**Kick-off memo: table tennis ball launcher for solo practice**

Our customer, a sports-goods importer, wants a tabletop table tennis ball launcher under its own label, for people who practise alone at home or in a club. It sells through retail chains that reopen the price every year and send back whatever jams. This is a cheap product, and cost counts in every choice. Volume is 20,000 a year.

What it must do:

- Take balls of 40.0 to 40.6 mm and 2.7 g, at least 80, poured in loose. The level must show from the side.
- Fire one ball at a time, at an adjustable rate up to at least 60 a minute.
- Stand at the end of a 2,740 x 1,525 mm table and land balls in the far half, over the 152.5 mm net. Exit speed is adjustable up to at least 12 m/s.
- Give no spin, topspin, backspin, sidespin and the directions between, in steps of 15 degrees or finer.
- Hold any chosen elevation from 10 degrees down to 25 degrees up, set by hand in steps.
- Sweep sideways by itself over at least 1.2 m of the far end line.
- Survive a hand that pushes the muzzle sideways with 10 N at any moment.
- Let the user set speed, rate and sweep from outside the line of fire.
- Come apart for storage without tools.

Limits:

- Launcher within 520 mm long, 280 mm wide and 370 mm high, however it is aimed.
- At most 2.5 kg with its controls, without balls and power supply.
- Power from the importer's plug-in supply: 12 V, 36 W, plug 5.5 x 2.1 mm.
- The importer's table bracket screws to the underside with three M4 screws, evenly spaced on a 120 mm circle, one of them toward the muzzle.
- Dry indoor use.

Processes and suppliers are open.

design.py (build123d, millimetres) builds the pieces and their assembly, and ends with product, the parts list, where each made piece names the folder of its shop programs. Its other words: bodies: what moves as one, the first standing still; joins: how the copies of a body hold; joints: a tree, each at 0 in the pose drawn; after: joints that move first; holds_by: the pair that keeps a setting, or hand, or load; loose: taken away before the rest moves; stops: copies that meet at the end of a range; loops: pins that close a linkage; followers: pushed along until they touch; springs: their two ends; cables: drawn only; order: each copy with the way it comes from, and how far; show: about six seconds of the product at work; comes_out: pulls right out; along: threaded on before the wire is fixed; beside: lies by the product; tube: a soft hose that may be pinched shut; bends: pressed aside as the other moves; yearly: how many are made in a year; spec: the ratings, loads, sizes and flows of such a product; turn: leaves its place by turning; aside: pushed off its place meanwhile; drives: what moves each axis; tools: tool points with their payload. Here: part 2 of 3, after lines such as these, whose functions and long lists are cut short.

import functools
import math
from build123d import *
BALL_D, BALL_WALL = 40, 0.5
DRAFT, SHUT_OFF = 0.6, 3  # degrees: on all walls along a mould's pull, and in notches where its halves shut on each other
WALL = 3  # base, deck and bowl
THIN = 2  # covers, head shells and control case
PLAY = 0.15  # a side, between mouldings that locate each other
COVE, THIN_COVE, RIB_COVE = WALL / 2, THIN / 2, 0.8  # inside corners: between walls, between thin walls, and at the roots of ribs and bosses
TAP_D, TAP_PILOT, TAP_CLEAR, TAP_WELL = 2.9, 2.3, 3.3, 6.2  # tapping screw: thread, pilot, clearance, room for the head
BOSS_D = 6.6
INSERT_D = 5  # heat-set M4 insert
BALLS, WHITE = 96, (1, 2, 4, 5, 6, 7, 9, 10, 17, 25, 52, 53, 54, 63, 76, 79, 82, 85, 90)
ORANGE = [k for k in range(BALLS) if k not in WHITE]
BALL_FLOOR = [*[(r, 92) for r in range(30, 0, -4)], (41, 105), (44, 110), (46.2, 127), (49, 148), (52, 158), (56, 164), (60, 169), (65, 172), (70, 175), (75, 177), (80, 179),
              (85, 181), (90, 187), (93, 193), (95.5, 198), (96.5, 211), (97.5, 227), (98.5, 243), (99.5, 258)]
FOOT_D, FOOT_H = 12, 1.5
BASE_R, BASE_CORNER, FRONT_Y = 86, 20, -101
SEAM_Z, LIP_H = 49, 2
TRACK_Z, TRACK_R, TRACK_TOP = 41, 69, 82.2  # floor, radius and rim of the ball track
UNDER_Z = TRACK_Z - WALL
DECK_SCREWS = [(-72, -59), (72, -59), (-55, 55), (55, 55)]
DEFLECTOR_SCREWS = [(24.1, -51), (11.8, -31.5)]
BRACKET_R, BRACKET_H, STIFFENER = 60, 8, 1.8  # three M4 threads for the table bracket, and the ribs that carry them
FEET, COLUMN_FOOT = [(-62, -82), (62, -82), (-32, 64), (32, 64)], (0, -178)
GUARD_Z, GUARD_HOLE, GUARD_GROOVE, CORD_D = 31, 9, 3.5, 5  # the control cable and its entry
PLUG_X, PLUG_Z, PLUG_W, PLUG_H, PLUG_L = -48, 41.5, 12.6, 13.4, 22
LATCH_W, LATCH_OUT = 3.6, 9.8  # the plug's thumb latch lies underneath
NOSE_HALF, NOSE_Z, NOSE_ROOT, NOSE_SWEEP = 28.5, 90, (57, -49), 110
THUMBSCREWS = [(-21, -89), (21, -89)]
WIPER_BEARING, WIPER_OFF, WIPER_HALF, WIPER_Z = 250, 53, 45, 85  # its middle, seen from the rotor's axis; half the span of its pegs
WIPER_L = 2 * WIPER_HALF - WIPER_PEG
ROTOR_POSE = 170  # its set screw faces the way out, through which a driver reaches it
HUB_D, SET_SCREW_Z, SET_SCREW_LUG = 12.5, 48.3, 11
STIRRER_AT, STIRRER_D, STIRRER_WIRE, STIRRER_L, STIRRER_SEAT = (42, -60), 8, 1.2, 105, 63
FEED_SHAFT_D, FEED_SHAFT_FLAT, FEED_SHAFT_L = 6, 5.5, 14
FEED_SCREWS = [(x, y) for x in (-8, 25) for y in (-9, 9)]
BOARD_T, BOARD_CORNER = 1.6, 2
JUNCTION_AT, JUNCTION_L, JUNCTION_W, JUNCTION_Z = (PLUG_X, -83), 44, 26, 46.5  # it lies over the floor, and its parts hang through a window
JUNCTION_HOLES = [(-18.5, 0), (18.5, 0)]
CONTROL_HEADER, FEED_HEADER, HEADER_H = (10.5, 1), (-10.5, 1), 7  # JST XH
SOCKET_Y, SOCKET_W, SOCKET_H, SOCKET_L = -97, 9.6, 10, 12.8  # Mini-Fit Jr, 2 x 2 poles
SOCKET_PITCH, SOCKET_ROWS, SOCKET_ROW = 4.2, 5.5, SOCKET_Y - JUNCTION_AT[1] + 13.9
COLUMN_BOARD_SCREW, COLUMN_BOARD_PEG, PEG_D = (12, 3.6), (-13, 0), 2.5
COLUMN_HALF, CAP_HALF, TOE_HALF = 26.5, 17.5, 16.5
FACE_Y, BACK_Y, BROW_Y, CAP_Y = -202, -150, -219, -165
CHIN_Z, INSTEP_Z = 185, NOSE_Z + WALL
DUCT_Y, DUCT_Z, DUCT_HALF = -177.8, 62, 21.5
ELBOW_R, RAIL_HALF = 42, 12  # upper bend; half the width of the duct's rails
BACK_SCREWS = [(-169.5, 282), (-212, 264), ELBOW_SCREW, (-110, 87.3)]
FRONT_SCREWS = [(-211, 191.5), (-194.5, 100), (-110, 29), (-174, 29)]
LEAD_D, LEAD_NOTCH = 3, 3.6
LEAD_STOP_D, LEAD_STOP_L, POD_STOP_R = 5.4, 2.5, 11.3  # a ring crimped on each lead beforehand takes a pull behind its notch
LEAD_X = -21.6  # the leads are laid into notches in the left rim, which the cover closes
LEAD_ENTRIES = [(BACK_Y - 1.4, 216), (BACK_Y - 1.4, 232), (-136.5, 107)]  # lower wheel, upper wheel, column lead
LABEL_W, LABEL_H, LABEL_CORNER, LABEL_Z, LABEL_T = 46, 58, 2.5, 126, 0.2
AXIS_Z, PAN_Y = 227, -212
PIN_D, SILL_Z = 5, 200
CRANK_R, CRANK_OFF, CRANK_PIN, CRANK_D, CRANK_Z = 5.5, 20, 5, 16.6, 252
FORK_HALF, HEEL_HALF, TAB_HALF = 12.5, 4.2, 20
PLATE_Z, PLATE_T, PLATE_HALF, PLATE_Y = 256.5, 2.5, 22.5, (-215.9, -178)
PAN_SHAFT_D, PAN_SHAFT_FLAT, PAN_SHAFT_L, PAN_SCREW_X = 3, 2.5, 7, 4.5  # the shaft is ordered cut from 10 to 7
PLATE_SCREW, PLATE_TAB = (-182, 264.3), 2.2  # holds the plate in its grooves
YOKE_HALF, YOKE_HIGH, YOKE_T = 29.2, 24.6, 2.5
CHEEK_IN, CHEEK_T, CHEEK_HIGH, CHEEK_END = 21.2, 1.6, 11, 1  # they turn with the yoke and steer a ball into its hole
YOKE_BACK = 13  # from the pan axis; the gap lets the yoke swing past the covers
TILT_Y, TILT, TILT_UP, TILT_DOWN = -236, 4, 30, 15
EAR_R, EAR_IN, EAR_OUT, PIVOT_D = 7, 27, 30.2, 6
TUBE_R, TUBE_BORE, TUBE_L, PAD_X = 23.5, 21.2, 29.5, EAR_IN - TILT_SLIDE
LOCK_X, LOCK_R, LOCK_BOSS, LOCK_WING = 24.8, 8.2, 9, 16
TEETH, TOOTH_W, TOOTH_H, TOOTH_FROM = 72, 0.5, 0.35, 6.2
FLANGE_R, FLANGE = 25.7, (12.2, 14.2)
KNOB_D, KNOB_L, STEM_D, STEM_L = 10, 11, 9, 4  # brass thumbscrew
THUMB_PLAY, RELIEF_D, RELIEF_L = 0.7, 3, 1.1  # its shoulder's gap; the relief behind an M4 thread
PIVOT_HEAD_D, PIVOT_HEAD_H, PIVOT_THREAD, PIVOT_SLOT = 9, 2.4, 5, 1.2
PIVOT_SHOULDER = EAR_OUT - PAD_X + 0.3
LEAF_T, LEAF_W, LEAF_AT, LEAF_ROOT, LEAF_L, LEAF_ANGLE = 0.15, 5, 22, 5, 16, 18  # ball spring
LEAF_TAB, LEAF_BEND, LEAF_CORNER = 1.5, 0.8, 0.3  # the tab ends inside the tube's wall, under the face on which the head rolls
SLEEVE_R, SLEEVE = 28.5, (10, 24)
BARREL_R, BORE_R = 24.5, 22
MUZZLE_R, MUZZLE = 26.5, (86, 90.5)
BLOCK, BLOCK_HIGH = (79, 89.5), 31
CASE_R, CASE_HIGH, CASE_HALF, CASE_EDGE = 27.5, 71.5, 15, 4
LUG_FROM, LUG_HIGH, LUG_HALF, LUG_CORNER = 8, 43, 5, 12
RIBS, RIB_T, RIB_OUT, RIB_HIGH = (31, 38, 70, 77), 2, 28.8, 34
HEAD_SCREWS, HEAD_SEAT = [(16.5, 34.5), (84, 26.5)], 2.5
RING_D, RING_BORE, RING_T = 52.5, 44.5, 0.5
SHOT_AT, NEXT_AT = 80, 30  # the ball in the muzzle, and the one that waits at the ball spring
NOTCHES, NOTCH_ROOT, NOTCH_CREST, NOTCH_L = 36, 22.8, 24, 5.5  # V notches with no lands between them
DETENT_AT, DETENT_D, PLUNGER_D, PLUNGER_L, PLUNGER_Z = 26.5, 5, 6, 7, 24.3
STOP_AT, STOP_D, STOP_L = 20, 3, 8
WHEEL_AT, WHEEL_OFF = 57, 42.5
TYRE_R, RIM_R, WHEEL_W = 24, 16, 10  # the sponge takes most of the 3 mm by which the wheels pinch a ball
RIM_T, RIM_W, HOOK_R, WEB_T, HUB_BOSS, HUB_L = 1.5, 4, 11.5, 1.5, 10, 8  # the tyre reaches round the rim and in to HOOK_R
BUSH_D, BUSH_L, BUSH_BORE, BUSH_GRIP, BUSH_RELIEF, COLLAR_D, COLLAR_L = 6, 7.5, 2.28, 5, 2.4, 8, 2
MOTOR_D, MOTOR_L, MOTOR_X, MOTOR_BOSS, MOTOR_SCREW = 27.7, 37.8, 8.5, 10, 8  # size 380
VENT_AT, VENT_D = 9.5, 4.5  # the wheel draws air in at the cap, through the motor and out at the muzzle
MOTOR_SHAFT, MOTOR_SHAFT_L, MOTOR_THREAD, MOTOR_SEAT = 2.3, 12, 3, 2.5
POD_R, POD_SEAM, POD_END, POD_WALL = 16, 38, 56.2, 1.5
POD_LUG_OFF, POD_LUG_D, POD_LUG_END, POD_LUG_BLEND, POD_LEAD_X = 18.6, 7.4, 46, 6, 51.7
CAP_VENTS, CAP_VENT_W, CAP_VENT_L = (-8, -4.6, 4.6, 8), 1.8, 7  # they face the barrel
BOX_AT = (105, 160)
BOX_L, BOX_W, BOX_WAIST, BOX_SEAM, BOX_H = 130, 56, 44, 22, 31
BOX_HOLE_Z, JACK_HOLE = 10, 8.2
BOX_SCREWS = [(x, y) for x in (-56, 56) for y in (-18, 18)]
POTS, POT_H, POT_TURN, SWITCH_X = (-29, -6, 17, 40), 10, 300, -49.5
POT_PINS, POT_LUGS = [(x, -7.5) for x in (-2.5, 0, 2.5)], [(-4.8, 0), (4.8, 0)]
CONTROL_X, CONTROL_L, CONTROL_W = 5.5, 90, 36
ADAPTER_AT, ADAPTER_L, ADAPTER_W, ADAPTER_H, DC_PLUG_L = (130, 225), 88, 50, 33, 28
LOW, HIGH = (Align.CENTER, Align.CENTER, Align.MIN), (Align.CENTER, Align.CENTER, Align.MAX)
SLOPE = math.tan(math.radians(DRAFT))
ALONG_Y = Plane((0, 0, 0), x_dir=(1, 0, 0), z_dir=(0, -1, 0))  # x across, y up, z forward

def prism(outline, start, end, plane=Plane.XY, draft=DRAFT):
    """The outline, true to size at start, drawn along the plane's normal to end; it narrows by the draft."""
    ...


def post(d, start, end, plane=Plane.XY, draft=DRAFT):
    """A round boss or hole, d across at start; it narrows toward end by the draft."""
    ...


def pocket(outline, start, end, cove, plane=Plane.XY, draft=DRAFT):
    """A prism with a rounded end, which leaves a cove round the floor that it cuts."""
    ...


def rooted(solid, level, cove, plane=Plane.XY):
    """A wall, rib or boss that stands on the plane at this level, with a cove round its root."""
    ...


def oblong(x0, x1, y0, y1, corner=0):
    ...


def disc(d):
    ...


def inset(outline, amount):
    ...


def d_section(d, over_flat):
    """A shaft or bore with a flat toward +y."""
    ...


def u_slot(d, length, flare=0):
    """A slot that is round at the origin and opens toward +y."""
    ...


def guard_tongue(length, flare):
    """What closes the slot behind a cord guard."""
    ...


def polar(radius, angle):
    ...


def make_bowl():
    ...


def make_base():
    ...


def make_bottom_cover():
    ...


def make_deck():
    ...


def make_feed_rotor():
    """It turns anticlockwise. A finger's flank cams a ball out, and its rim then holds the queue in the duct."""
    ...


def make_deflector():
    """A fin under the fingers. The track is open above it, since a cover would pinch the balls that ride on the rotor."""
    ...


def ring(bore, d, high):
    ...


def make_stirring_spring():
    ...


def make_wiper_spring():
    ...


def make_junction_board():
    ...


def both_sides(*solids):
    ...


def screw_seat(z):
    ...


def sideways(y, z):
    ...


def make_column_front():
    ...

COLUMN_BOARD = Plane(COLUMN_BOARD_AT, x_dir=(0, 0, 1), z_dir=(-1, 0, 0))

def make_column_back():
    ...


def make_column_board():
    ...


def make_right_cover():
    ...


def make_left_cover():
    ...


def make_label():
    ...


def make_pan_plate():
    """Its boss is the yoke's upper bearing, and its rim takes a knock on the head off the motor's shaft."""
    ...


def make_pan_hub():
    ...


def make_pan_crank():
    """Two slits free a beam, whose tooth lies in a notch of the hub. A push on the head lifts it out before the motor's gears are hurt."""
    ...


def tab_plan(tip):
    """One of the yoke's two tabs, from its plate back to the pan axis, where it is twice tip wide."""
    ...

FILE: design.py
def make_yoke():
    face, pivot, tail = YOKE_BACK + YOKE_T, PAN_Y - TILT_Y, CRANK_OFF + CRANK_R + 3.5
    with BuildPart() as ear:
        with BuildSketch(Plane.YZ.offset(EAR_IN - 1)):
            with BuildLine():
                Line((-face + 0.5, -YOKE_HIGH + 0.6), (-face + 0.5, YOKE_HIGH - 0.6))
                CenterArc((-pivot, 0), EAR_R, 90, 180)
            make_hull()
        extrude(amount=YOKE_HALF - EAR_IN + 1)
        add(prism(oblong(EAR_IN - 0.1, YOKE_HALF, -YOKE_HIGH, YOKE_HIGH), face - 1, face + 20, ALONG_Y), mode=Mode.INTERSECT)
        with BuildSketch(Plane.YZ.offset(EAR_IN + 1)):  # pad for the screw's head
            add(oblong(-YOKE_BACK - 0.5, -pivot, -EAR_R + 1, EAR_R - 1))
            with Locations((-pivot, 0)):
                Circle(EAR_R - 1)
        extrude(amount=EAR_OUT - EAR_IN - 1)
        add(post(PIVOT_D + 0.2, 0, EAR_OUT, sideways(-pivot, 0), 0), mode=Mode.SUBTRACT)
    with BuildPart() as tabs:
        with BuildSketch(Plane.XY.offset(DUCT_HALF - 1)):  # the upper one ends in the fork for the crank
            Polygon((FORK_HALF, 0), (FORK_HALF - 0.5, tail), (CRANK_PIN / 2 + 0.27, tail), (CRANK_PIN / 2 + 0.11, CRANK_OFF - CRANK_R), (0, CRANK_OFF - CRANK_R), (0, 0), align=None)
            mirror(about=Plane.YZ)
            add(tab_plan(FORK_HALF))
            with Locations((0, CRANK_OFF - CRANK_R)):
                Circle(CRANK_PIN / 2 + 0.11, mode=Mode.SUBTRACT)
        extrude(amount=6)
        with BuildSketch(Plane.XY.offset(1 - DUCT_HALF)):
            add(tab_plan(HEEL_HALF))
        extrude(amount=-6)
        add(prism(oblong(-YOKE_HALF, YOKE_HALF, -DUCT_HALF - 0.6, DUCT_HALF + 0.6), -tail, face, ALONG_Y), mode=Mode.SUBTRACT)
        envelope = oblong(-YOKE_HALF, YOKE_HALF, -YOKE_HIGH - 0.15, YOKE_HIGH + 0.15)
        add(prism(envelope, 0, face, ALONG_Y).fuse(prism(envelope, 0, -tail, ALONG_Y)), mode=Mode.INTERSECT)
    with BuildPart() as cheek:
        add(prism(oblong(CHEEK_IN, CHEEK_IN + CHEEK_T, -CHEEK_HIGH, CHEEK_HIGH), YOKE_BACK, -CHEEK_END, ALONG_Y))
        chamfer(cheek.faces().sort_by(Axis.Y)[-1].edges().sort_by(Axis.X)[0], 0.6)
    with BuildPart() as hole:
        add(post(2 * DUCT_HALF + 0.9, YOKE_BACK, face, ALONG_Y, 0))
        add(prism(oblong(-CHEEK_IN, CHEEK_IN, -YOKE_HIGH, YOKE_HIGH), YOKE_BACK, face, ALONG_Y, 0), mode=Mode.INTERSECT)
    with BuildPart() as yoke:
        with BuildSketch(ALONG_Y.offset(YOKE_BACK)):
            Rectangle(2 * YOKE_HALF, 2 * YOKE_HIGH)
        extrude(amount=YOKE_T)
        add([*both_sides(ear.part), *both_sides(cheek.part), tabs.part])
        add(hole.part, mode=Mode.SUBTRACT)
        # Pins, and the collar on which the head's weight turns
        add(post(PIN_D, YOKE_HIGH - 1, PLATE_Z + 1 - AXIS_Z, draft=0))
        add(post(PIN_D + 2.8, -DUCT_HALF - 0.5, SILL_Z - AXIS_Z, draft=0))
        add(post(PIN_D, SILL_Z - AXIS_Z, SILL_Z - AXIS_Z - 4, draft=0))
        chamfer([yoke.faces().sort_by(Axis.Z)[k].edge() for k in (0, -1)], 0.5)
        with BuildSketch(Plane.YZ):  # ramp that leads the ball up from the elbow
            Polygon((-5, -DUCT_HALF + 0.4), (4.5, -DUCT_HALF - 4.3), (4.5, -DUCT_HALF + 0.4), align=None)
        extrude(amount=12, both=True, mode=Mode.SUBTRACT)
    return yoke.part


# ---------------------------------------------------------------- Tilt and head: about the tilt axis, level


def half_round(radius, start, end, edge=0):
    """The +x half of a length of barrel, its end faces drafted and, with edge, their rims rounded."""
    with BuildPart() as half:
        add(post(2 * radius, start - 1, end + 1, ALONG_Y, 0))
        add(prism(oblong(-start, -end, -radius - 2, radius + 2), 0, radius + 1, Plane.YZ), mode=Mode.INTERSECT)
        if edge:
            fillet(half.edges().filter_by(GeomType.ELLIPSE), edge)
    return half.part


def rim_at(angle):
    """Where the tube's rear rim ends, so that it meets the yoke at this angle of tilt."""
    room, a = PAN_Y - TILT_Y - YOKE_BACK - YOKE_T, math.radians(angle)
    return (TUBE_R * math.sin(a) - room) / math.cos(a)


def tube_hollow():
    """The bore, and the bed of the ball spring in it."""
    return [post(2 * TUBE_BORE + 2 * SLOPE * (TUBE_L + EAR_R), TUBE_L, -LOCK_R - 1, ALONG_Y),
            prism(oblong(TUBE_BORE - 1, TUBE_BORE + 0.5, -LEAF_W / 2 - 0.2, LEAF_W / 2 + 0.2), LEAF_AT - 0.9, TUBE_L, ALONG_Y, 0)]


def lock_teeth(start, end, angle):
    """Radial ridges on the lock plate's face, about the x axis."""
    with BuildPart() as tooth:
        with BuildSketch(Plane.XY.offset(start)):
            Polygon((LOCK_X, -TOOTH_W / 2), (LOCK_X, TOOTH_W / 2), (LOCK_X - TOOTH_H, 0), align=None)
        extrude(amount=end - start)
    return [tooth.part.rotate(Axis.X, angle + 360 * k / TEETH) for k in range(TEETH)]


def make_lock_plate():
    """It lies inside the right ear, and its straight edge bears on the yoke. The thumbscrew draws the tube's pad into its teeth."""
    edge = PAN_Y - TILT_Y - YOKE_BACK - YOKE_T - 0.1
    with BuildPart() as plate:
        with BuildSketch(Plane.YZ.offset(LOCK_X)):
            with BuildLine():
                Polyline((edge - 2, -LOCK_WING), (edge, -LOCK_WING), (edge, LOCK_WING), (edge - 2, LOCK_WING))
                CenterArc((0, 0), edge, 90, 180)
            make_hull()
            Circle(LOCK_BOSS / 2 + 0.1, mode=Mode.SUBTRACT)
        extrude(amount=EAR_IN - LOCK_X + 1)
        add(prism(oblong(0, EAR_IN + SLOPE * LOCK_WING, -2 * LOCK_WING, 2 * LOCK_WING), LOCK_WING, -LOCK_WING, ALONG_Y), mode=Mode.INTERSECT)  # the ear's draft
        add(lock_teeth(TOOTH_FROM, LOCK_R, 0))
    return plate.part


def make_tilt_tube():
    top, bottom = rim_at(TILT_UP), rim_at(TILT_DOWN)
    lean = (bottom - top) / (2 * TUBE_R)
    with BuildPart() as tube:
        add(post(2 * TUBE_R, -EAR_R, TUBE_L, ALONG_Y, 0))
        with BuildSketch(mode=Mode.PRIVATE) as behind:
            Polygon((lean - top, TUBE_R + 1), (-lean - bottom, -TUBE_R - 1), (10, -TUBE_R - 1), (10, TUBE_R + 1), align=None)
        add(both_sides(prism(behind.sketch, 0, TUBE_R + 1, Plane.YZ, -DRAFT)), mode=Mode.SUBTRACT)
        add(post(2 * EAR_R, 3 - TUBE_BORE, -PAD_X, Plane.YZ))
        add([post(2 * LOCK_R, TUBE_BORE - 3, LOCK_X, Plane.YZ), post(LOCK_BOSS, LOCK_X, PAD_X, Plane.YZ)])
        add(lock_teeth(TOOTH_FROM - 0.15, LOCK_R + 0.1, TILT), mode=Mode.SUBTRACT)
        add(both_sides(half_round(FLANGE_R, *FLANGE)))
        add(both_sides(prism(oblong(-STOP_AT - 1.2, -STOP_AT + 2.4, STOP_D / 2, STOP_D / 2 + 4), TUBE_BORE, FLANGE_R - 0.4, Plane.YZ, 0)))  # roll stops
        add(post(2 * TUBE_R + 1, TUBE_L - NOTCH_L, TUBE_L, ALONG_Y, 0), mode=Mode.SUBTRACT)
        with BuildSketch(ALONG_Y.offset(TUBE_L)):
            Polygon(*[polar(NOTCH_CREST if k % 2 else NOTCH_ROOT, 180 * k / NOTCHES) for k in range(2 * NOTCHES)], align=None)
        extrude(amount=-NOTCH_L)
        add(tube_hollow(), mode=Mode.SUBTRACT)
        add(both_sides(post(INSERT_D, PAD_X, TUBE_BORE - 1, Plane.YZ)), mode=Mode.SUBTRACT)
        # Slot for the ball spring's tab
        add(prism(oblong(-LEAF_AT + 0.9, -LEAF_AT - 1, -LEAF_W / 2 - 0.2, LEAF_W / 2 + 0.2), TUBE_BORE, TUBE_R, Plane.YZ, 0), mode=Mode.SUBTRACT)
    return tube.part


def make_ball_spring():
    """Its root lies on z = 0, the tab hangs down at x = 0, and the leaf rises toward +x."""
    middle = LEAF_T / 2
    rise = polar(LEAF_L, LEAF_ANGLE)
    with BuildPart() as spring:
        with BuildSketch(Plane.XZ):
            with BuildLine():
                FilletPolyline((-middle, LEAF_T - LEAF_TAB), (-middle, middle), (LEAF_ROOT, middle), (LEAF_ROOT + rise[0], middle + rise[1]), radius=LEAF_BEND + middle)
            trace(line_width=LEAF_T)
        extrude(amount=LEAF_W / 2, both=True)
        fillet(spring.edges().filter_by(lambda edge: edge.length < 1.01 * LEAF_T and (edge.center().X > LEAF_L or edge.center().Z < LEAF_T - LEAF_TAB + 0.01)), LEAF_CORNER)
    return spring.part


def make_tilt_thumbscrew():
    """Its shoulder is shorter than the ear is thick, so that the stem clamps the ear."""
    ear = EAR_OUT - EAR_IN
    with BuildPart() as screw:
        Cylinder(STEM_D / 2, STEM_L, align=LOW)
        with Locations((0, 0, STEM_L)):
            Cylinder(KNOB_D / 2, KNOB_L, align=LOW)
        chamfer(screw.faces().sort_by(Axis.Z)[-1].edges(), 1)
        Cylinder(PIVOT_D / 2, ear - THUMB_PLAY, align=HIGH)
        Cylinder(RELIEF_D / 2, ear + PIVOT_THREAD - 1, align=HIGH)
        add(post(4, THUMB_PLAY - ear - RELIEF_L, -ear - PIVOT_THREAD, draft=0))
        chamfer(screw.faces().sort_by(Axis.Z)[0].edges(), 0.5)
    return screw.part


def make_tilt_pivot():
    """Its shoulder is longer than the ear is thick, so that the ear turns freely."""
    with BuildPart() as screw:
        Cylinder(PIVOT_HEAD_D / 2, PIVOT_HEAD_H, align=LOW)
        chamfer(screw.faces().sort_by(Axis.Z)[-1].edges(), 0.5)
        Cylinder(PIVOT_D / 2, PIVOT_SHOULDER, align=HIGH)
        Cylinder(RELIEF_D / 2, PIVOT_SHOULDER + RELIEF_L, align=HIGH)
        add(post(4, -PIVOT_SHOULDER - RELIEF_L, -PIVOT_SHOULDER - PIVOT_THREAD, draft=0))
        chamfer(screw.faces().sort_by(Axis.Z)[0].edges(), 0.5)
        with Locations((0, 0, PIVOT_HEAD_H)):
            Box(PIVOT_HEAD_D, PIVOT_SLOT, PIVOT_SLOT, align=HIGH, mode=Mode.SUBTRACT)
    return screw.part


def tube_seat():
    return [half_round(TUBE_R + PLAY, 0, TUBE_L), half_round(NOTCH_CREST + PLAY, TUBE_L - NOTCH_L - 0.6, TUBE_L + 0.6)]


def wheel_case(less=0):
    with BuildSketch() as outline:
        with Locations((-WHEEL_AT, 0)):
            SlotOverall(2 * (CASE_HIGH - less), 2 * (CASE_R - less), rotation=90)
    with BuildPart() as case:
        add(prism(outline.sketch, 0, CASE_HALF - less, Plane.YZ, 1))
        fillet(case.faces().sort_by(Axis.X)[-1].edges(), CASE_EDGE - less)
    return case.part


def pod_plan(radius, lug_d):
    """A motor pod, and the two screw lugs that blend into it."""
    to_pod, to_lug = radius + POD_LUG_BLEND, lug_d / 2 + POD_LUG_BLEND
    x = (to_pod ** 2 - to_lug ** 2 + POD_LUG_OFF ** 2) / (2 * POD_LUG_OFF)
    blend, lug = Vector(x, math.sqrt(to_pod ** 2 - x ** 2)), Vector(POD_LUG_OFF, 0)
    on_pod, on_lug = blend * radius / to_pod, lug + (blend - lug) * lug_d / 2 / to_lug
    with BuildSketch() as plan:
        with BuildLine():
            RadiusArc((on_pod.X, -on_pod.Y), (on_lug.X, -on_lug.Y), POD_LUG_BLEND)
            RadiusArc((on_lug.X, -on_lug.Y), on_lug, -lug_d / 2)
            RadiusArc(on_lug, on_pod, POD_LUG_BLEND)
            RadiusArc(on_pod, (-on_pod.X, on_pod.Y), -radius)
            add([edge.rotate(Axis.Z, 180) for edge in edges()])
        make_face()
    return plan.sketch


POD = sideways(-WHEEL_AT, WHEEL_OFF)
POD_LUGS = [sideways(-WHEEL_AT + side * POD_LUG_OFF, WHEEL_OFF) for side in (-1, 1)]

def make_head_shell():
    """The right shell. The left one is the same piece, turned over about the barrel."""
    rib_r = (RIB_HIGH ** 2 + (RIB_OUT - CASE_HALF) ** 2) / (2 * (RIB_OUT - CASE_HALF))
    ribs = [prism(oblong(-at - RIB_T / 2, -at + RIB_T / 2, -RIB_HIGH, RIB_HIGH), 0, POD_SEAM, Plane.YZ) for at in RIBS]
    with BuildPart() as barrel:
        add([half_round(SLEEVE_R, *SLEEVE), half_round(FLANGE_R, SLEEVE[1] - 1, RIBS[0]), half_round(BARREL_R, RIBS[0], MUZZLE[0] + 1), *ribs])
        fillet(barrel.edges().filter_by(GeomType.ELLIPSE).filter_by(lambda edge: math.hypot(edge.center().X, edge.center().Z) < SLEEVE_R - 1 and edge.center().Y > -MUZZLE[0]), RIB_COVE)
        add([rooted(rib, CASE_HALF, RIB_COVE, Plane.YZ) for rib in ribs[1:]])  # the first stands on the case's rounded edge
        with BuildSketch(ALONG_Y):
            with Locations((RIB_OUT - rib_r, 0)):
                Circle(rib_r)
        extrude(amount=MUZZLE[1], mode=Mode.INTERSECT)
    with BuildPart() as lugs:
        add(prism(oblong(-LUG_FROM, -WHEEL_AT, -LUG_HIGH, LUG_HIGH, LUG_CORNER), 0, LUG_HALF, Plane.YZ, 1))
        fillet(lugs.faces().sort_by(Axis.X)[-1].edges(), 1.5)
        add(prism(oblong(0, -SLEEVE[0] - 0.1, -SLEEVE_R, SLEEVE_R), LUG_HALF + 1, -1, Plane.YZ), mode=Mode.SUBTRACT)
    with BuildPart() as chamber:
        add(wheel_case(THIN))
        for side in (1, -1):
            add(post(TAP_WELL + 3.2, CASE_HALF, -1, sideways(-HEAD_SCREWS[1][0], side * HEAD_SCREWS[1][1])), mode=Mode.SUBTRACT)
    with BuildPart() as shell:
        add(wheel_case())
        for solid in (lugs.part, prism(pod_plan(POD_R + 0.25, POD_LUG_D + 0.5), CASE_HALF - 1, POD_SEAM, POD), half_round(BARREL_R, RIBS[0], RIBS[-1])):
            add(solid)
            fillet(shell.edges(Select.NEW).filter_by(lambda edge: edge.length > 2 * LUG_HALF), THIN_COVE)
        add([barrel.part, half_round(MUZZLE_R, *MUZZLE)])
        add(prism(oblong(-BLOCK[0], -BLOCK[1], -BLOCK_HIGH, BLOCK_HIGH, 1.5), 0, CASE_HALF + 0.3, Plane.YZ))
        # Hollows: wheel chamber, bore, and the seat of the tilt tube with the groove for its flange
        add(chamber.part, mode=Mode.SUBTRACT)
        add(post(2 * BORE_R, 0, MUZZLE[1] + 1, ALONG_Y, 0), mode=Mode.SUBTRACT)
        add(tube_seat(), mode=Mode.SUBTRACT)
        add([half_round(SLEEVE_R - 2.3, *groove, RIB_COVE) for groove in ((FLANGE[0] - 0.33, FLANGE[1] + 0.33), (FLANGE[1] + 2, SLEEVE[1] - THIN))], mode=Mode.SUBTRACT)
        # Motor seat
        add(rooted(post(2 * POD_R, CASE_HALF - 1, MOTOR_X - MOTOR_SEAT, POD), CASE_HALF - THIN, THIN_COVE, POD))
        add(pocket(disc(MOTOR_D + 0.9), POD_SEAM, MOTOR_X, RIB_COVE, POD), mode=Mode.SUBTRACT)
        add(post(MOTOR_BOSS + 0.15, 0, MOTOR_X, POD, 0), mode=Mode.SUBTRACT)
        for side in (-1, 1):
            add(post(2.8, 0, MOTOR_X, sideways(-WHEEL_AT + side * MOTOR_SCREW, WHEEL_OFF), 0), mode=Mode.SUBTRACT)
            add(post(VENT_D + 0.5, 0, MOTOR_X, sideways(-WHEEL_AT, WHEEL_OFF + side * VENT_AT), 0), mode=Mode.SUBTRACT)
        for lug in POD_LUGS:
            add(post(1.75, POD_SEAM, POD_SEAM - 8.5, lug, 0), mode=Mode.SUBTRACT)
            add(post(3.6, CASE_HALF - THIN - THIN_COVE, POD_SEAM - 10.5, lug), mode=Mode.SUBTRACT)
        # Screws from this side above, nuts pressed in below; a spigot above enters the other shell's recess
        add(post(5.6, 1, -1.1, sideways(-HEAD_SCREWS[0][0], HEAD_SCREWS[0][1]), 0))
        add(post(5.6 + PLAY, 0, 1.25, sideways(-HEAD_SCREWS[0][0], -HEAD_SCREWS[0][1]), 0), mode=Mode.SUBTRACT)
        with BuildSketch(mode=Mode.PRIVATE) as hexagon:
            RegularPolygon(2.85, 6, major_radius=False)
        for at, z in HEAD_SCREWS:
            add(post(TAP_WELL, CASE_HALF + 1, HEAD_SEAT, sideways(-at, z)), mode=Mode.SUBTRACT)
            add(prism(hexagon.sketch, CASE_HALF + 1, HEAD_SEAT, sideways(-at, -z)), mode=Mode.SUBTRACT)
            add([post(3.3, -2, HEAD_SEAT, sideways(-at, side * z), 0) for side in (1, -1)], mode=Mode.SUBTRACT)
        # Half pockets for the spring plunger and the stop pin
        with Locations((0, -DETENT_AT)):
            add(post(PLUNGER_D + 0.04, -PLUNGER_Z - PLUNGER_L, PLUNGER_Z + PLUNGER_L, draft=0), mode=Mode.SUBTRACT)
        with Locations((0, -STOP_AT)):
            add(post(STOP_D + 0.04, -TUBE_R - 0.3 - STOP_L, TUBE_R + 0.3 + STOP_L, draft=0), mode=Mode.SUBTRACT)
    return shell.part


def cap_slot():
    end = POD_LEAD_X - POD_SEAM + LEAD_NOTCH / 2
    return prism(oblong(-LEAD_NOTCH / 2 - 0.7, LEAD_NOTCH / 2 + 0.7, -POD_R - 1.5, 3.5 - POD_R), 0, end, draft=SHUT_OFF)


def cap_vents(reach):
    top = POD_END - POD_SEAM - POD_WALL - 0.7
    return [prism(oblong(x - CAP_VENT_W / 2, x + CAP_VENT_W / 2, top - CAP_VENT_L, top, 0.6), POD_R - 6, reach, ALONG_Y, 0) for x in CAP_VENTS]


def make_pod_cap():
    """Its rim lies on z = 0. It slides over the lead, which then lies at the end of its slot."""
    high = POD_END - POD_SEAM
    with BuildPart() as cap:
        add(post(2 * POD_R, 0, high))
        fillet(cap.faces().sort_by(Axis.Z)[-1].edges(), 1.2)
        add(prism(pod_plan(POD_R - 0.3, POD_LUG_D), 0, POD_LUG_END - POD_SEAM))
        add(pocket(disc(2 * (POD_R - POD_WALL) - 0.3), 0, high - POD_WALL, RIB_COVE), mode=Mode.SUBTRACT)
        with GridLocations(2 * POD_LUG_OFF, 0, 2, 1):
            add(post(4.8, high, WALL), mode=Mode.SUBTRACT)
            add(post(2.5, 0, WALL, draft=0), mode=Mode.SUBTRACT)
        add([cap_slot(), *cap_vents(POD_R + 1)], mode=Mode.SUBTRACT)
    return cap.part


def make_wheel_hub():
    """Its vanes pump the cooling air. The motor's screws come out through its two holes; a push on the shaft then strips it off against the seat."""
    with BuildPart() as hub:
        with BuildSketch(Plane.XZ):
            Polygon((0, 0), (RIM_R, 0), (RIM_R, RIM_W / 2), (RIM_R - RIM_T, RIM_W / 2), (RIM_R - RIM_T, WEB_T / 2), (HUB_BOSS / 2, WEB_T / 2),
                    (HUB_BOSS / 2 - 0.1, HUB_L / 2), (0, HUB_L / 2), align=None)
            mirror(about=Plane.XZ)
        revolve(axis=Axis.Z)
        with BuildSketch():
            with PolarLocations(HUB_BOSS / 2 - 1, 4, 45):
                Rectangle(HOOK_R - HUB_BOSS / 2, 1.2, align=(Align.MIN, Align.CENTER))
        extrude(amount=HUB_L / 2 - 1, both=True)
        with GridLocations(2 * MOTOR_SCREW, 0, 2, 1):
            Cylinder(2.75, WHEEL_W, mode=Mode.SUBTRACT)
        Cylinder(BUSH_D / 2 - 0.04, WHEEL_W, mode=Mode.SUBTRACT)
        chamfer(hub.edges().filter_by(GeomType.CIRCLE).filter_by(lambda edge: abs(edge.radius - BUSH_D / 2) < 0.1), 0.4)
    return hub.part


def tyre_section():
    return oblong(HOOK_R, TYRE_R, -WHEEL_W / 2, WHEEL_W / 2, 1)


def make_tyre():
    """Microcellular polyurethane of about 0.45 g/cm3, foamed round the hub's rim."""
    with BuildPart() as tyre:
        with BuildSketch(Plane.XZ) as section:
            add(tyre_section())
            add([oblong(0, RIM_R, -WEB_T / 2, WEB_T / 2), oblong(RIM_R - RIM_T, RIM_R, -RIM_W / 2, RIM_W / 2)], mode=Mode.SUBTRACT)
        revolve(section.sketch, Axis.Z)
    return tyre.part


def make_wheel_bush():
    """The collar lies under z = 0; the knurled shank stands on it. It is pressed on the bare motor until it is flush with the shaft's tip."""
    with BuildPart() as bush:
        Cylinder(BUSH_D / 2, BUSH_L, align=LOW)
        chamfer(bush.faces().sort_by(Axis.Z)[-1].edges(), 0.4)
        Cylinder(COLLAR_D / 2, COLLAR_L, align=HIGH)
        Cylinder(BUSH_BORE / 2, 3 * BUSH_L, mode=Mode.SUBTRACT)
        add(post(BUSH_RELIEF, BUSH_GRIP - COLLAR_L, BUSH_L, draft=0), mode=Mode.SUBTRACT)
    return bush.part


def make_spin_ring():
    return ring(RING_BORE, RING_D, RING_T)


# ---------------------------------------------------------------- Control box


def box_plan(less=0):
    with BuildSketch() as plan:
        with BuildLine():
            Polyline((-BOX_L / 2, BOX_W / 2), (-BOX_L / 2, 0), (BOX_L / 2, 0), (BOX_L / 2, BOX_W / 2))
            ThreePointArc((BOX_L / 2, BOX_W / 2), (0, BOX_WAIST / 2), (-BOX_L / 2, BOX_W / 2))
        make_face()
        mirror(about=Plane.XZ)
        fillet(plan.vertices().filter_by(lambda v: abs(v.Y) > BOX_W / 2 - 0.1), 4)
    return inset(plan.sketch, less) if less else plan.sketch


BOX_ENTRY = Plane((0, 0, BOX_HOLE_Z), x_dir=(0, -1, 0), z_dir=(-1, 0, 0))  # y up, z out of the left end


def box_notch():
    """The cord guard slides in from above."""
    return prism(u_slot(GUARD_HOLE, BOX_H - BOX_HOLE_Z, SHUT_OFF), BOX_L / 2 - 5, BOX_L / 2 + 2, BOX_ENTRY, 0)


def make_control_tray():
    with BuildPart() as tray:
        add(prism(box_plan(), BOX_SEAM, 0))
        fillet(tray.faces().sort_by(Axis.Z)[0].edges(), 1.5)
        add(prism(box_plan(1.1 + PLAY), BOX_SEAM, BOX_SEAM + LIP_H - 0.2))
        add(pocket(box_plan(THIN + 0.3), BOX_SEAM + LIP_H, THIN, THIN_COVE), mode=Mode.SUBTRACT)
        with Locations(*BOX_SCREWS):
            add(rooted(post(TAP_WELL + 3.3, THIN, BOX_SEAM), THIN, RIB_COVE))
            add(post(TAP_WELL + 0.4, 0, BOX_SEAM - 2.5), mode=Mode.SUBTRACT)
            add(post(TAP_CLEAR, BOX_SEAM - 3, BOX_SEAM, draft=0), mode=Mode.SUBTRACT)
        add(prism(oblong(-BOX_L / 2 + 1, -BOX_L / 2 + GUARD_GROOVE, -7, 7), THIN, BOX_HOLE_Z + 6))  # pad that fills the guard's groove
        add(box_notch(), mode=Mode.SUBTRACT)
        add(post(JACK_HOLE, BOX_L / 2 + 1, BOX_L / 2 - 4, sideways(0, BOX_HOLE_Z), 0), mode=Mode.SUBTRACT)
    return tray.part


def make_control_lid():
    with BuildPart() as tongue:
        add(prism(guard_tongue(BOX_SEAM + LIP_H - BOX_HOLE_Z, SHUT_OFF), BOX_L / 2 - 5, BOX_L / 2, BOX_ENTRY, 0))
        add(prism(oblong(-BOX_L / 2 + 0.1, -BOX_L / 2 + THIN + 0.3, -GUARD_HOLE, GUARD_HOLE), BOX_SEAM + LIP_H, 0), mode=Mode.INTERSECT)
    with BuildPart() as lid:
        add(prism(box_plan(), BOX_SEAM, BOX_H))
        fillet(lid.faces().sort_by(Axis.Z)[-1].edges(), 1.5)
        add(pocket(box_plan(THIN + 0.3), BOX_SEAM, BOX_H - THIN, THIN_COVE), mode=Mode.SUBTRACT)
        add(prism(box_plan(1.1), BOX_SEAM, BOX_SEAM + LIP_H), mode=Mode.SUBTRACT)
        add(tongue.part)
        with Locations(*BOX_SCREWS):
            add(rooted(post(BOSS_D - 0.2, BOX_H - THIN, BOX_SEAM, draft=1.5), BOX_H - THIN, RIB_COVE))
            add(post(TAP_PILOT + 0.1, BOX_SEAM, BOX_H - 1.4, draft=1), mode=Mode.SUBTRACT)
        with BuildSketch(Plane.XY.offset(BOX_H)):
            with Locations(*[(x, 0) for x in POTS]):
                Circle(3.65)
            with Locations((SWITCH_X, 0)):
                Rectangle(13, 19.2)  # cut-out of a 21 x 15 rocker switch
        extrude(amount=-THIN, mode=Mode.SUBTRACT)
        with BuildSketch(Plane.XY.offset(BOX_H)):  # scales
            with Locations(*[(x, 0) for x in POTS]):
                with PolarLocations(9.5, 7, 90 - POT_TURN / 2, POT_TURN, endpoint=True):
                    Rectangle(2.4, 0.7)
        extrude(amount=-0.3, mode=Mode.SUBTRACT)
    return lid.part


def make_control_board():
    with BuildPart() as board:
        with BuildSketch():
            RectangleRounded(CONTROL_L, CONTROL_W, BOARD_CORNER)
            with Locations(*[(x - CONTROL_X, 0) for x in POTS]):
                with Locations(*POT_PINS):
                    Circle(0.5, mode=Mode.SUBTRACT)
                with Locations(*POT_LUGS):
                    SlotOverall(1.8, 1.1, rotation=90, mode=Mode.SUBTRACT)
        extrude(amount=BOARD_T)
    return board.part


# ---------------------------------------------------------------- Bought parts


def pan_screw(d, length, head_d, head_h, point=0):
    with BuildPart() as screw:
        Cylinder(head_d / 2, head_h, align=LOW)
        fillet(screw.faces().sort_by(Axis.Z)[-1].edges(), head_h / 2)
        Cylinder(d / 2, length - point, align=HIGH)
        if point:
            with Locations((0, 0, -length)):
                Cone(d / 10, d / 2, point, align=LOW)
        with Locations((0, 0, head_h)):
            with PolarLocations(0, 2, angular_range=180):
                Box(head_d / 2, head_d / 8, head_h / 2, align=HIGH, mode=Mode.SUBTRACT)
    return screw.part


def hex_nut(d, flats, high):
    with BuildPart() as nut:
        with BuildSketch():
            RegularPolygon(flats / 2, 6, major_radius=False)
            Circle(d / 2, mode=Mode.SUBTRACT)
        extrude(amount=high)
    return nut.part


def heat_set_insert(length):
    with BuildPart() as insert:
        Cylinder(INSERT_D / 2, length, align=HIGH)
        Cylinder(2, length, align=HIGH, mode=Mode.SUBTRACT)
    return insert.part


def make_foot():
    with BuildPart() as foot:
        Cone(FOOT_D / 2 - 1, FOOT_D / 2, FOOT_H, align=HIGH)
    return foot.part


def make_column_thumbscrew():
    with BuildPart() as screw:
        with BuildSketch():  # straight knurl
            Polygon(*[polar(4.75 - 0.12 * (k % 2), 7.5 * k) for k in range(48)], align=None)
        extrude(amount=7.6)
        add(post(9.2, 7.6, 8, draft=45))
        Cylinder(2, 8, align=HIGH)
    return screw.part


def make_stop_pin():
    with BuildPart() as pin:
        Cylinder(STOP_D / 2, STOP_L, align=LOW)
        chamfer(pin.edges().filter_by(GeomType.CIRCLE), 0.3)
    return pin.part


def make_plunger():
    """Its nose lies on z = 0."""
    with BuildPart() as plunger:
        Cylinder(PLUNGER_D / 2, PLUNGER_L, align=LOW)
        Cylinder(DETENT_D / 2 + 0.03, PLUNGER_L - 0.6, align=LOW, mode=Mode.SUBTRACT)
    return plunger.part


def sphere(d):
    with BuildPart() as ball:
        Sphere(d / 2)
    return ball.part


def make_ball():
    with BuildPart() as ball:
        Sphere(BALL_D / 2)
        Sphere(BALL_D / 2 - BALL_WALL, mode=Mode.SUBTRACT)
    return ball.part


def make_feed_motor():
    """Worm gear motor: its mounting face lies on z = 0 and its motor toward +x."""
    end, length, width, high, can_d, can_l = 14.5, 46, 32, 25, 24.4, 31
    motor_axis = sideways(0, -high / 2).offset(length - end)
    with BuildPart() as motor:
        add(prism(oblong(-end, length - end, -width / 2, width / 2, 3), 0, -high, draft=0))
        Cylinder(5, 0.8, align=LOW)
        add([post(can_d, 0, can_l, motor_axis, 0), post(10, can_l, can_l + 2.4, motor_axis, 0)])
        with Locations(motor_axis.offset(can_l)):
            with GridLocations(16, 0, 2, 1):
                Box(0.5, 2.8, 8, align=LOW)
        Cylinder(FEED_SHAFT_D / 2 + 0.05, 2 * high, mode=Mode.SUBTRACT)
        with Locations(*FEED_SCREWS):
            Cylinder(1.5, 5, align=HIGH, mode=Mode.SUBTRACT)
    return motor.part


def d_shaft(d, over_flat, start, flat_from, end):
    with BuildPart() as shaft:
        add(post(d, start, end, draft=0))
        chamfer(shaft.faces().sort_by(Axis.Z)[-1].edges(), d / 15)
        add(prism(oblong(-d, d, over_flat - d / 2, d), flat_from, end, draft=0), mode=Mode.SUBTRACT)
    return shaft.part


def make_pan_motor():
    """N20 gear motor: its front lies on z = 0."""
    width, thick, gears, can = 12, 10, 9, 15
    with BuildPart() as motor:
        Box(width, thick, gears, align=HIGH)
        Cylinder(2, 0.8, align=LOW)
        with BuildSketch(Plane.XY.offset(-gears)):
            Circle(width / 2)
            Rectangle(width, thick, mode=Mode.INTERSECT)
        extrude(amount=-can)
        with Locations((0, 0, -gears - can)):
            Cylinder(2.5, 1, align=HIGH)
            with GridLocations(8, 0, 2, 1):
                Box(0.4, 1.8, 3, align=HIGH)
        Cylinder(PAN_SHAFT_D / 2 + 0.03, gears, mode=Mode.SUBTRACT)
        with GridLocations(2 * PAN_SCREW_X, 0, 2, 1):
            Cylinder(0.8, 2.2, align=HIGH, mode=Mode.SUBTRACT)
    return motor.part


def make_wheel_motor():
    """Can motor: its front lies on z = 0."""
    with BuildPart() as motor:
        Cylinder(MOTOR_D / 2, MOTOR_L - 5.5, align=HIGH)
        fillet(motor.faces().sort_by(Axis.Z)[-1].edges(), 0.9)
        Cylinder(MOTOR_D / 2 - 0.5, MOTOR_L, align=HIGH)
        Cylinder(MOTOR_BOSS / 2, THIN, align=LOW)
        with Locations((0, 0, -MOTOR_L)):
            Cylinder(MOTOR_BOSS / 2, 2.5, align=HIGH)
            with GridLocations(18, 0, 2, 1):
                Box(0.4, 2.8, 5, align=HIGH)
        with GridLocations(0, 2 * VENT_AT, 1, 2):  # the air's way between the magnets
            Cylinder(VENT_D / 2, MOTOR_L, align=HIGH, mode=Mode.SUBTRACT)
        Cylinder(MOTOR_SHAFT / 2 + 0.02, 2 * MOTOR_L, mode=Mode.SUBTRACT)
        with GridLocations(2 * MOTOR_SCREW, 0, 2, 1):
            Cylinder(1.25, MOTOR_THREAD, align=HIGH, mode=Mode.SUBTRACT)
    return motor.part


def make_wheel_motor_shaft():
    with BuildPart() as shaft:
        add(post(MOTOR_SHAFT, 0.1 - MOTOR_L, MOTOR_SHAFT_L, draft=0))
        chamfer(shaft.faces().sort_by(Axis.Z)[-1].edges(), 0.2)
    return shaft.part


def plug_nose(pole):
    """The four poles of a Mini-Fit Jr plug, from the socket's mouth inward."""
    with BuildPart() as nose:
        with BuildSketch(ALONG_Y):
            with GridLocations(SOCKET_PITCH, SOCKET_PITCH, 2, 2):
                RectangleRounded(pole, pole, 0.5)
        extrude(amount=-9.6)
    return nose.part


def make_socket():
    with BuildPart() as socket:
        Box(SOCKET_W, SOCKET_L, SOCKET_H, align=(Align.CENTER, Align.MIN, Align.CENTER))
        add(plug_nose(3.6), mode=Mode.SUBTRACT)
        with BuildSketch(Plane.YZ):  # ramp for the latch
            Polygon((1.5, SOCKET_H / 2), (4.5, SOCKET_H / 2), (4.5, SOCKET_H / 2 + 1.4), align=None)
        extrude(amount=LATCH_W / 2, both=True)
        first = SOCKET_ROW + JUNCTION_AT[1] - SOCKET_Y
        for side in (-1, 1):  # pins, bent down through the board
            for y, z in ((first, -SOCKET_PITCH / 2), (first + SOCKET_ROWS, SOCKET_PITCH / 2)):
                with Locations((side * SOCKET_PITCH / 2, y + 0.55, z + 0.55)):
                    Box(1.1, y - SOCKET_L + 1, 1.1, align=(Align.CENTER, Align.MAX, Align.MAX))
                    Box(1.1, 1.1, z + 9, align=(Align.CENTER, Align.MAX, Align.MAX))
    return socket.part


def make_column_plug():
    with BuildPart() as plug:
        add(prism(oblong(-PLUG_W / 2, PLUG_W / 2, -PLUG_H / 2, PLUG_H / 2, 1.5), 0, PLUG_L - 6, ALONG_Y, 0))
        add(post(9, PLUG_L - 6, PLUG_L, ALONG_Y, 14))
        with BuildSketch(Plane.YZ):  # ribs of the strain relief
            with Locations((3.2 - PLUG_L, 0)):
                with GridLocations(1.8, 9, 3, 2):
                    Rectangle(0.8, 3.8)
        extrude(amount=PLUG_W / 2, both=True, mode=Mode.SUBTRACT)
        add(plug_nose(3.6))
        with BuildSketch(Plane.YZ):  # latch: it rocks on a stem, and its hook lies behind the socket's ramp
            Polygon((-12, LATCH_OUT), (-12, LATCH_OUT - 1.2), (-5, 7.8), (-5, 6), (-3.8, 6), (-3.8, 7.7), (4.6, 6.7), (4.6, 5.7), (5.4, 5.7), (6.8, 7.6), align=None)
        extrude(amount=LATCH_W / 2, both=True)
    return plug.part


def make_cord_guard():
    """Its collar stands on z = 0, and the wall sits in the groove under it."""
    groove, length = GUARD_GROOVE, 17
    with BuildPart() as guard:
        with BuildSketch(Plane.XZ):
            Polygon((CORD_D / 2, -groove - 2), (6, -groove - 2), (6, -groove), (GUARD_HOLE / 2, -groove), (GUARD_HOLE / 2, 0),
                    (6, 0), (6, 3), (5, 3), (3.6, length), (CORD_D / 2, length), align=None)
            with Locations((CORD_D / 2 + 2.7, 10)):
                with GridLocations(0, 3, 1, 4):
                    Rectangle(4, 1.2, mode=Mode.SUBTRACT)
        revolve(axis=Axis.Z)
    return guard.part


def make_potentiometer():
    with BuildPart() as body:
        add(prism(oblong(-4.75, 4.75, -5.6, 5, 0.8), 0, POT_H, draft=0))
        add(prism(oblong(-4.25, 4.25, -7.8, -5), 4.2, 5.8, draft=0))
        with Locations(*POT_PINS):
            Box(0.8, 0.4, 9)
        with Locations(*POT_LUGS):
            Box(0.7, 1.4, 7)
        add(post(7, POT_H, POT_H + 5, draft=0))
        add(post(6.1, POT_H - 2, POT_H + 5, draft=0), mode=Mode.SUBTRACT)
    return body.part


def make_knob():
    with BuildPart() as knob:
        Cylinder(7.5, 16, align=LOW)
        chamfer(knob.faces().sort_by(Axis.Z)[-1].edges(), 0.8)
        with BuildSketch(Plane.XY.offset(3)):
            with PolarLocations(7.75, 18):
                Circle(0.9)
        extrude(amount=13, mode=Mode.SUBTRACT)
        with Locations((0, 4, 16)):
            Box(1.2, 4.5, 0.8, mode=Mode.SUBTRACT)
        Cylinder(6, 2.5, align=LOW, mode=Mode.SUBTRACT)
        Cylinder(3, 5.5, align=LOW, mode=Mode.SUBTRACT)
        add(prism(d_section(6, 4.5), 0, 13, draft=0), mode=Mode.SUBTRACT)
    return knob.part


def make_switch():
    with BuildPart() as switch:
        Box(21, 15, 2, align=LOW)
        Box(19, 12.7, 11, align=HIGH)
        with BuildSketch(Plane.XZ):
            Polygon((-8.3, 2), (8.3, 2), (8.3, 5.1), (0, 3.1), (-8.3, 3.1), align=None)
            for side in (-1, 1):  # latches
                Polygon((side * 9, -THIN - 0.05), (side * 10, -THIN - 0.05), (side * 9, -8), align=None)
        extrude(amount=5, both=True)
        with GridLocations(7, 0, 2, 1):
            Box(0.8, 4.8, 17.1, align=HIGH)
    return switch.part


def make_jack():
    with BuildPart() as jack:
        Cylinder(5, 2, align=LOW)
        Cylinder(4, 8, align=HIGH)
        Cylinder(3.25, 13, align=HIGH)
        add(post(5.5, 2, -7.5, draft=0), mode=Mode.SUBTRACT)
    return jack.part


def make_dc_plug():
    with BuildPart() as plug:
        Cylinder(2.75, 9.5, align=HIGH)
        Cylinder(4.75, 18, align=LOW)
        add(post(8, 18, DC_PLUG_L, draft=9))
    return plug.part


def make_adapter():
    with BuildPart() as adapter:
        Box(ADAPTER_L, ADAPTER_W, ADAPTER_H, align=LOW)
        fillet(adapter.edges().filter_by(Axis.Z), 9)
        fillet(adapter.edges().filter_by(Axis.Z, reverse=True), 2.5)
        with Locations((-ADAPTER_L / 4, 0, ADAPTER_H)):
            with GridLocations(0, 12.7, 1, 2):  # NEMA 1-15 blades
                Box(6.4, 1.5, 16, align=LOW)
        add(post(9, ADAPTER_L / 2, ADAPTER_L / 2 + 14, sideways(0, BOX_HOLE_Z), 7))
    return adapter.part


# ---------------------------------------------------------------- Where the pieces stand

TO_RIGHT, TO_LEFT, TO_FRONT, TO_BACK, DOWNWARD = Rot(0, 90, 0), Rot(0, -90, 0), Rot(90, 0, 0), Rot(-90, 0, 0), Rot(0, 180, 0)
ROTOR = Rot(0, 0, ROTOR_POSE)
WIPER = Rot(0, 0, WIPER_BEARING) * Pos(WIPER_OFF, -WIPER_L / 2, WIPER_Z) * TO_BACK
HEAD = Pos(0, TILT_Y, AXIS_Z) * Rot(-TILT, 0, 0)
HALVES = [HEAD, HEAD * DOWNWARD]  # right with the upper wheel, left with the lower
MOTOR_FACE = Location(Plane((MOTOR_X, -WHEEL_AT, WHEEL_OFF), x_dir=(0, 1, 0), z_dir=(-1, 0, 0)))
PAN_MOTOR = Pos(0, PAN_Y + CRANK_OFF, PLATE_Z + PLATE_T) * DOWNWARD
JUNCTION = Pos(*JUNCTION_AT, JUNCTION_Z + BOARD_T) * DOWNWARD
SOCKET = Pos(PLUG_X, SOCKET_Y, PLUG_Z) * DOWNWARD
BOX = Pos(*BOX_AT, 0)
POT_Z = BOX_H - THIN - POT_H
CONTROLS = BOX * Pos(CONTROL_X, 0, POT_Z) * Rot(180, 0, 0)
BOX_END = BOX_L / 2 - 0.07
BASE_GUARD, BOX_GUARD = Pos(0, BASE_R - 0.1, GUARD_Z) * TO_BACK, BOX * Pos(-BOX_END, 0, BOX_HOLE_Z) * TO_LEFT
JACK = BOX * Pos(BOX_END, 0, BOX_HOLE_Z) * TO_RIGHT
LEAD_STOPS = [*[half * Pos(POD_LEAD_X, -WHEEL_AT, WHEEL_OFF - POD_STOP_R) * DOWNWARD for half in HALVES],
              *[Pos(LEAD_X, y - behind, z) * TO_FRONT for (y, z), behind in zip(LEAD_ENTRIES, (1.7, 1.7, 5.2))]]
NOTCH_FLANK = math.atan2(polar(NOTCH_CREST, 180 / NOTCHES)[0] - NOTCH_ROOT, polar(NOTCH_CREST, 180 / NOTCHES)[1])
DETENT_Z = NOTCH_ROOT + DETENT_D / 2 / math.cos(NOTCH_FLANK)
DETENT_LIFT = NOTCH_CREST + DETENT_D / 2 - DETENT_Z
BOARD_SCREWS = [*[JUNCTION * Pos(x, y) * DOWNWARD for x, y in JUNCTION_HOLES], Location(COLUMN_BOARD) * Pos(*COLUMN_BOARD_SCREW, BOARD_T)]
COVER_SCREWS = [Pos(side * screw_seat(z), y, z) * turn for side, turn in ((1, TO_RIGHT), (-1, TO_LEFT)) for y, z in BACK_SCREWS + FRONT_SCREWS]


def heap(spokes=240, first=79):
    """The balls as they are poured in: each rolls to the lowest place that is free."""
    spring, over_spring = polar(STIRRER_AT[0], STIRRER_AT[1] + ROTOR_POSE), STIRRER_SEAT + STIRRER_L + BALL_D / 2
    free = {polar(r, first + 360 * k / spokes): z for r, z in BALL_FLOOR for k in range(spokes)}
    free = {spot: max(low, over_spring) if math.dist(spot, spring) < (BALL_D + STIRRER_D) / 2 + 0.1 else low for spot, low in free.items()}
    for _ in range(BALLS):
        at, z = min(free.items(), key=lambda spot: round(spot[1], 3))
        yield *at, z
        free = {spot: max(low, z + math.sqrt(BALL_D ** 2 - d ** 2)) if (d := math.dist(spot, at)) < BALL_D else low for spot, low in free.items()}


if __name__ == "__main__":
    tapping, long_tapping, small_tapping = pan_screw(TAP_D, 9.5, 5.5, 2.4, 2.3), pan_screw(TAP_D, 13, 5.5, 2.4, 2.3), pan_screw(2.2, 9.5, 4.2, 1.8, 1.8)
    m3_screw, feed_washer, lead_stop = pan_screw(3, 8, 5.6, 2.4), ring(3.2, 7, 0.5), ring(LEAD_D, LEAD_STOP_D, LEAD_STOP_L)
    motor_screw, pan_motor_screw = pan_screw(2.5, 5, 5, 2.1), pan_screw(1.6, 4, 3.2, 1.3)
    long_insert, short_insert, head_nut = heat_set_insert(6), heat_set_insert(PIVOT_THREAD), hex_nut(3, 5.5, 2.4)
    foot, thumbscrew, guard = make_foot(), make_column_thumbscrew(), make_cord_guard()
    shell, cap, motor, motor_shaft = make_head_shell(), make_pod_cap(), make_wheel_motor(), make_wheel_motor_shaft()
    bush, hub, tyre = make_wheel_bush(), make_wheel_hub(), make_tyre()
    pot, pot_shaft, pot_nut, knob = make_potentiometer(), d_shaft(6, 4.5, POT_H - 1.9, POT_H + 8, POT_H + 15), hex_nut(7, 10, 2), make_knob()
    ball, places = make_ball(), [Pos(at) for at in heap()]
    shot = HEAD * Pos(0, -SHOT_AT, BALL_D / 2 - BORE_R)
    assembly = Compound(children=[
        Location() * make_base(),  # Base-1
        Location() * make_bottom_cover(),  # Bottom cover-1
        Location() * make_deck(),  # Deck-1
        Location() * make_bowl(),  # Bowl-1
        *[Pos(x, y, UNDER_Z - THIN) * DOWNWARD * long_tapping for x, y in DECK_SCREWS],  # Deck screw
        *[place * Pos(0, 0, FOOT_H) * DOWNWARD * long_insert for place in PolarLocations(BRACKET_R, 3, -90)],  # Bracket insert
        *[Pos(x, y, NOSE_Z) * long_insert for x, y in THUMBSCREWS],  # Deck insert
        *[Pos(x, y, FOOT_H) * foot for x, y in FEET + [COLUMN_FOOT]],  # Foot
        Pos(0, 0, UNDER_Z) * make_feed_motor(),  # Feed motor-1
        ROTOR * Pos(0, 0, UNDER_Z) * d_shaft(FEED_SHAFT_D, FEED_SHAFT_FLAT, -25, 3, FEED_SHAFT_L),  # Feed motor shaft-1
        *[Pos(x, y, TRACK_Z) * feed_washer for x, y in FEED_SCREWS],  # Feed motor washer
        *[Pos(x, y, TRACK_Z + 0.5) * m3_screw for x, y in FEED_SCREWS],  # Feed motor screw
        ROTOR * make_feed_rotor(),  # Feed rotor-1
        ROTOR * Pos(0, FEED_SHAFT_FLAT - FEED_SHAFT_D / 2 + 9.5, SET_SCREW_Z) * TO_BACK * tapping,  # Rotor screw-1
        ROTOR * Pos(*polar(*STIRRER_AT), STIRRER_SEAT) * make_stirring_spring(),  # Stirring spring-1
        WIPER * make_wiper_spring(),  # Wiper spring-1
        Location() * make_deflector(),  # Deflector-1

        *[Pos(x, y, UNDER_Z) * DOWNWARD * tapping for x, y in DEFLECTOR_SCREWS],  # Deflector screw
        JUNCTION * make_junction_board(),  # Junction board-1
        *[place * tapping for place in BOARD_SCREWS],  # Board screw
        SOCKET * make_socket(),  # Column socket-1
        SOCKET * make_column_plug(),  # Column plug-1
        *[place * guard for place in (BASE_GUARD, BOX_GUARD)],  # Cord guard
        Location() * make_column_front(),  # Column front-1
        Location() * make_column_back(),  # Column back-1
        Location(COLUMN_BOARD) * make_column_board(),  # Column board-1
        Location() * make_right_cover(),  # Right cover-1
        Location() * make_left_cover(),  # Left cover-1
        *[place * tapping for place in COVER_SCREWS],  # Cover screw
        *[Pos(x, y, INSTEP_Z) * thumbscrew for x, y in THUMBSCREWS],  # Column thumbscrew
        Pos(0, FACE_Y + COLUMN_HALF * SLOPE, LABEL_Z) * Rot(0, 0, DRAFT) * TO_FRONT * make_label(),  # Label-1
        Pos(0, PAN_Y, PLATE_Z) * make_pan_plate(),  # Pan plate-1
        Pos(-RAIL_HALF - PLATE_TAB, *PLATE_SCREW) * TO_LEFT * tapping,  # Pan plate screw-1
        PAN_MOTOR * make_pan_motor(),  # Pan motor-1
        PAN_MOTOR * d_shaft(PAN_SHAFT_D, PAN_SHAFT_FLAT, -4.4, 1, PAN_SHAFT_L),  # Pan motor shaft-1
        *[PAN_MOTOR * Pos(side * PAN_SCREW_X, 0, PLATE_T) * pan_motor_screw for side in (-1, 1)],  # Pan motor screw
        Pos(0, PAN_Y + CRANK_OFF, CRANK_Z) * make_pan_hub(),  # Pan hub-1
        Pos(0, PAN_Y + CRANK_OFF, CRANK_Z) * make_pan_crank(),  # Pan crank-1
        Pos(0, PAN_Y, AXIS_Z) * make_yoke(),  # Yoke-1
        HEAD * make_tilt_tube(),  # Tilt tube-1
        *[half * Pos(PAD_X, 0, 0) * TO_RIGHT * short_insert for half in HALVES],  # Tube insert
        HEAD * Location(Plane((TUBE_BORE + 0.5, -LEAF_AT, 0), x_dir=(0, -1, 0), z_dir=(-1, 0, 0))) * make_ball_spring(),  # Ball spring-1
        Pos(0, TILT_Y, AXIS_Z) * make_lock_plate(),  # Lock plate-1
        HEAD * Pos(EAR_OUT, 0, 0) * TO_RIGHT * make_tilt_thumbscrew(),  # Tilt thumbscrew-1
        HEAD * Pos(-PAD_X - PIVOT_SHOULDER, 0, 0) * TO_LEFT * make_tilt_pivot(),  # Tilt pivot-1
        *[half * shell for half in HALVES],  # Head shell
        *[half * Pos(HEAD_SEAT, -at, z) * TO_RIGHT * m3_screw for half in HALVES for at, z in HEAD_SCREWS],  # Head screw
        *[half * Location(sideways(-at, -z).offset(HEAD_SEAT)) * head_nut for half in HALVES for at, z in HEAD_SCREWS],  # Head nut
        HEAD * Pos(0, -DETENT_AT, DETENT_Z) * sphere(DETENT_D),  # Detent ball-1
        HEAD * Pos(0, -DETENT_AT, PLUNGER_Z) * make_plunger(),  # Detent plunger-1
        HEAD * Pos(0, -STOP_AT, -TUBE_R - 0.3 - STOP_L) * make_stop_pin(),  # Stop pin-1
        HEAD * Pos(0, -MUZZLE[1], 0) * TO_FRONT * make_spin_ring(),  # Spin ring-1
        *[half * MOTOR_FACE * motor for half in HALVES],  # Wheel motor
        *[half * MOTOR_FACE * motor_shaft for half in HALVES],  # Wheel motor shaft
        *[half * MOTOR_FACE * Pos(side * MOTOR_SCREW, 0, MOTOR_SEAT) * motor_screw for half in HALVES for side in (-1, 1)],  # Wheel motor screw
        *[half * MOTOR_FACE * Pos(0, 0, MOTOR_X - HUB_L / 2) * bush for half in HALVES],  # Wheel bush
        *[half * MOTOR_FACE * Pos(0, 0, MOTOR_X) * hub for half in HALVES],  # Wheel hub
        *[half * MOTOR_FACE * Pos(0, 0, MOTOR_X) * tyre for half in HALVES],  # Tyre
        *[half * Location(POD.offset(POD_SEAM)) * cap for half in HALVES],  # Pod cap
        *[half * Location(lug.offset(POD_SEAM + WALL)) * small_tapping for half in HALVES for lug in POD_LUGS],  # Pod screw
        *[place * lead_stop for place in LEAD_STOPS],  # Lead stop
        BOX * make_control_tray(),  # Control tray-1
        BOX * make_control_lid(),  # Control lid-1
        *[BOX * Pos(x, y, BOX_SEAM - 2.5) * DOWNWARD * tapping for x, y in BOX_SCREWS],  # Box screw
        CONTROLS * make_control_board(),  # Control board-1
        *[BOX * Pos(x, 0, POT_Z) * Rot(0, 0, 180) * pot for x in POTS],  # Potentiometer
        *[BOX * Pos(x, 0, POT_Z) * pot_shaft for x in POTS],  # Potentiometer shaft
        *[BOX * Pos(x, 0, BOX_H) * pot_nut for x in POTS],  # Potentiometer nut
        *[BOX * Pos(x, 0, BOX_H + 1) * knob for x in POTS],  # Knob
        BOX * Pos(SWITCH_X, 0, BOX_H) * Rot(0, 0, 90) * make_switch(),  # Main switch-1
        JACK * make_jack(),  # Power jack-1
        JACK * Pos(0, 0, -6.45) * Rot(0, 0, 90) * hex_nut(8, 13, 4),  # Jack nut-1
        JACK * Pos(0, 0, 2) * make_dc_plug(),  # Power plug-1
        Pos(*ADAPTER_AT, 0) * make_adapter(),  # Adapter-1
        *[place * ball for place in [shot] + [places[k] for k in ORANGE]],  # Orange ball
        *[places[k] * ball for k in WHITE],  # White ball
        HEAD * Pos(-0.4, -NEXT_AT, 0) * ball,  # Next ball-1
    ])


# ---------------------------------------------------------------- The product


def on_head(x, forward, z):
    return list((HEAD * Pos(x, -forward, z)).position)


def in_box(x, y, z):
    return [BOX_AT[0] + x, BOX_AT[1] + y, z]


def on_board(board, header, side=(0, 0), out=0):
    """A point over a header, on the side where its plug goes in."""
    return list((board * Pos(header[0] + 1.25 * side[0], header[1] + 1.25 * side[1], BOARD_T + HEADER_H + out)).position)


def into_column(header, side=0):
    return on_board(Location(COLUMN_BOARD), header, (side, 0))


def through_back(lead):
    """Two points on the axis of a lead's notch: outside the column, then inside."""
    y, z = LEAD_ENTRIES[lead]
    return [(LEAD_X, y + 5, z), (LEAD_X, y - 4.2, z)]


def copies(name, first, last=None):
    return [f"{name}-{k}" for k in (range(first, last + 1) if last else range(1, first + 1))]


def made(name, material, finish, **more):
    return {name: {"folder": name.lower().replace(" ", "_"), "material": material, "finish": finish, **more}}


def bought(name, material, finish, grams, **more):
    return {"bought": name, "material": material, "finish": finish, "grams": grams, **more}


def thread(male, d, pitch, x, y, start, end):
    return {"male": male, "d": d, "pitch": pitch, "from": [x, y, start], "to": [x, y, end]}
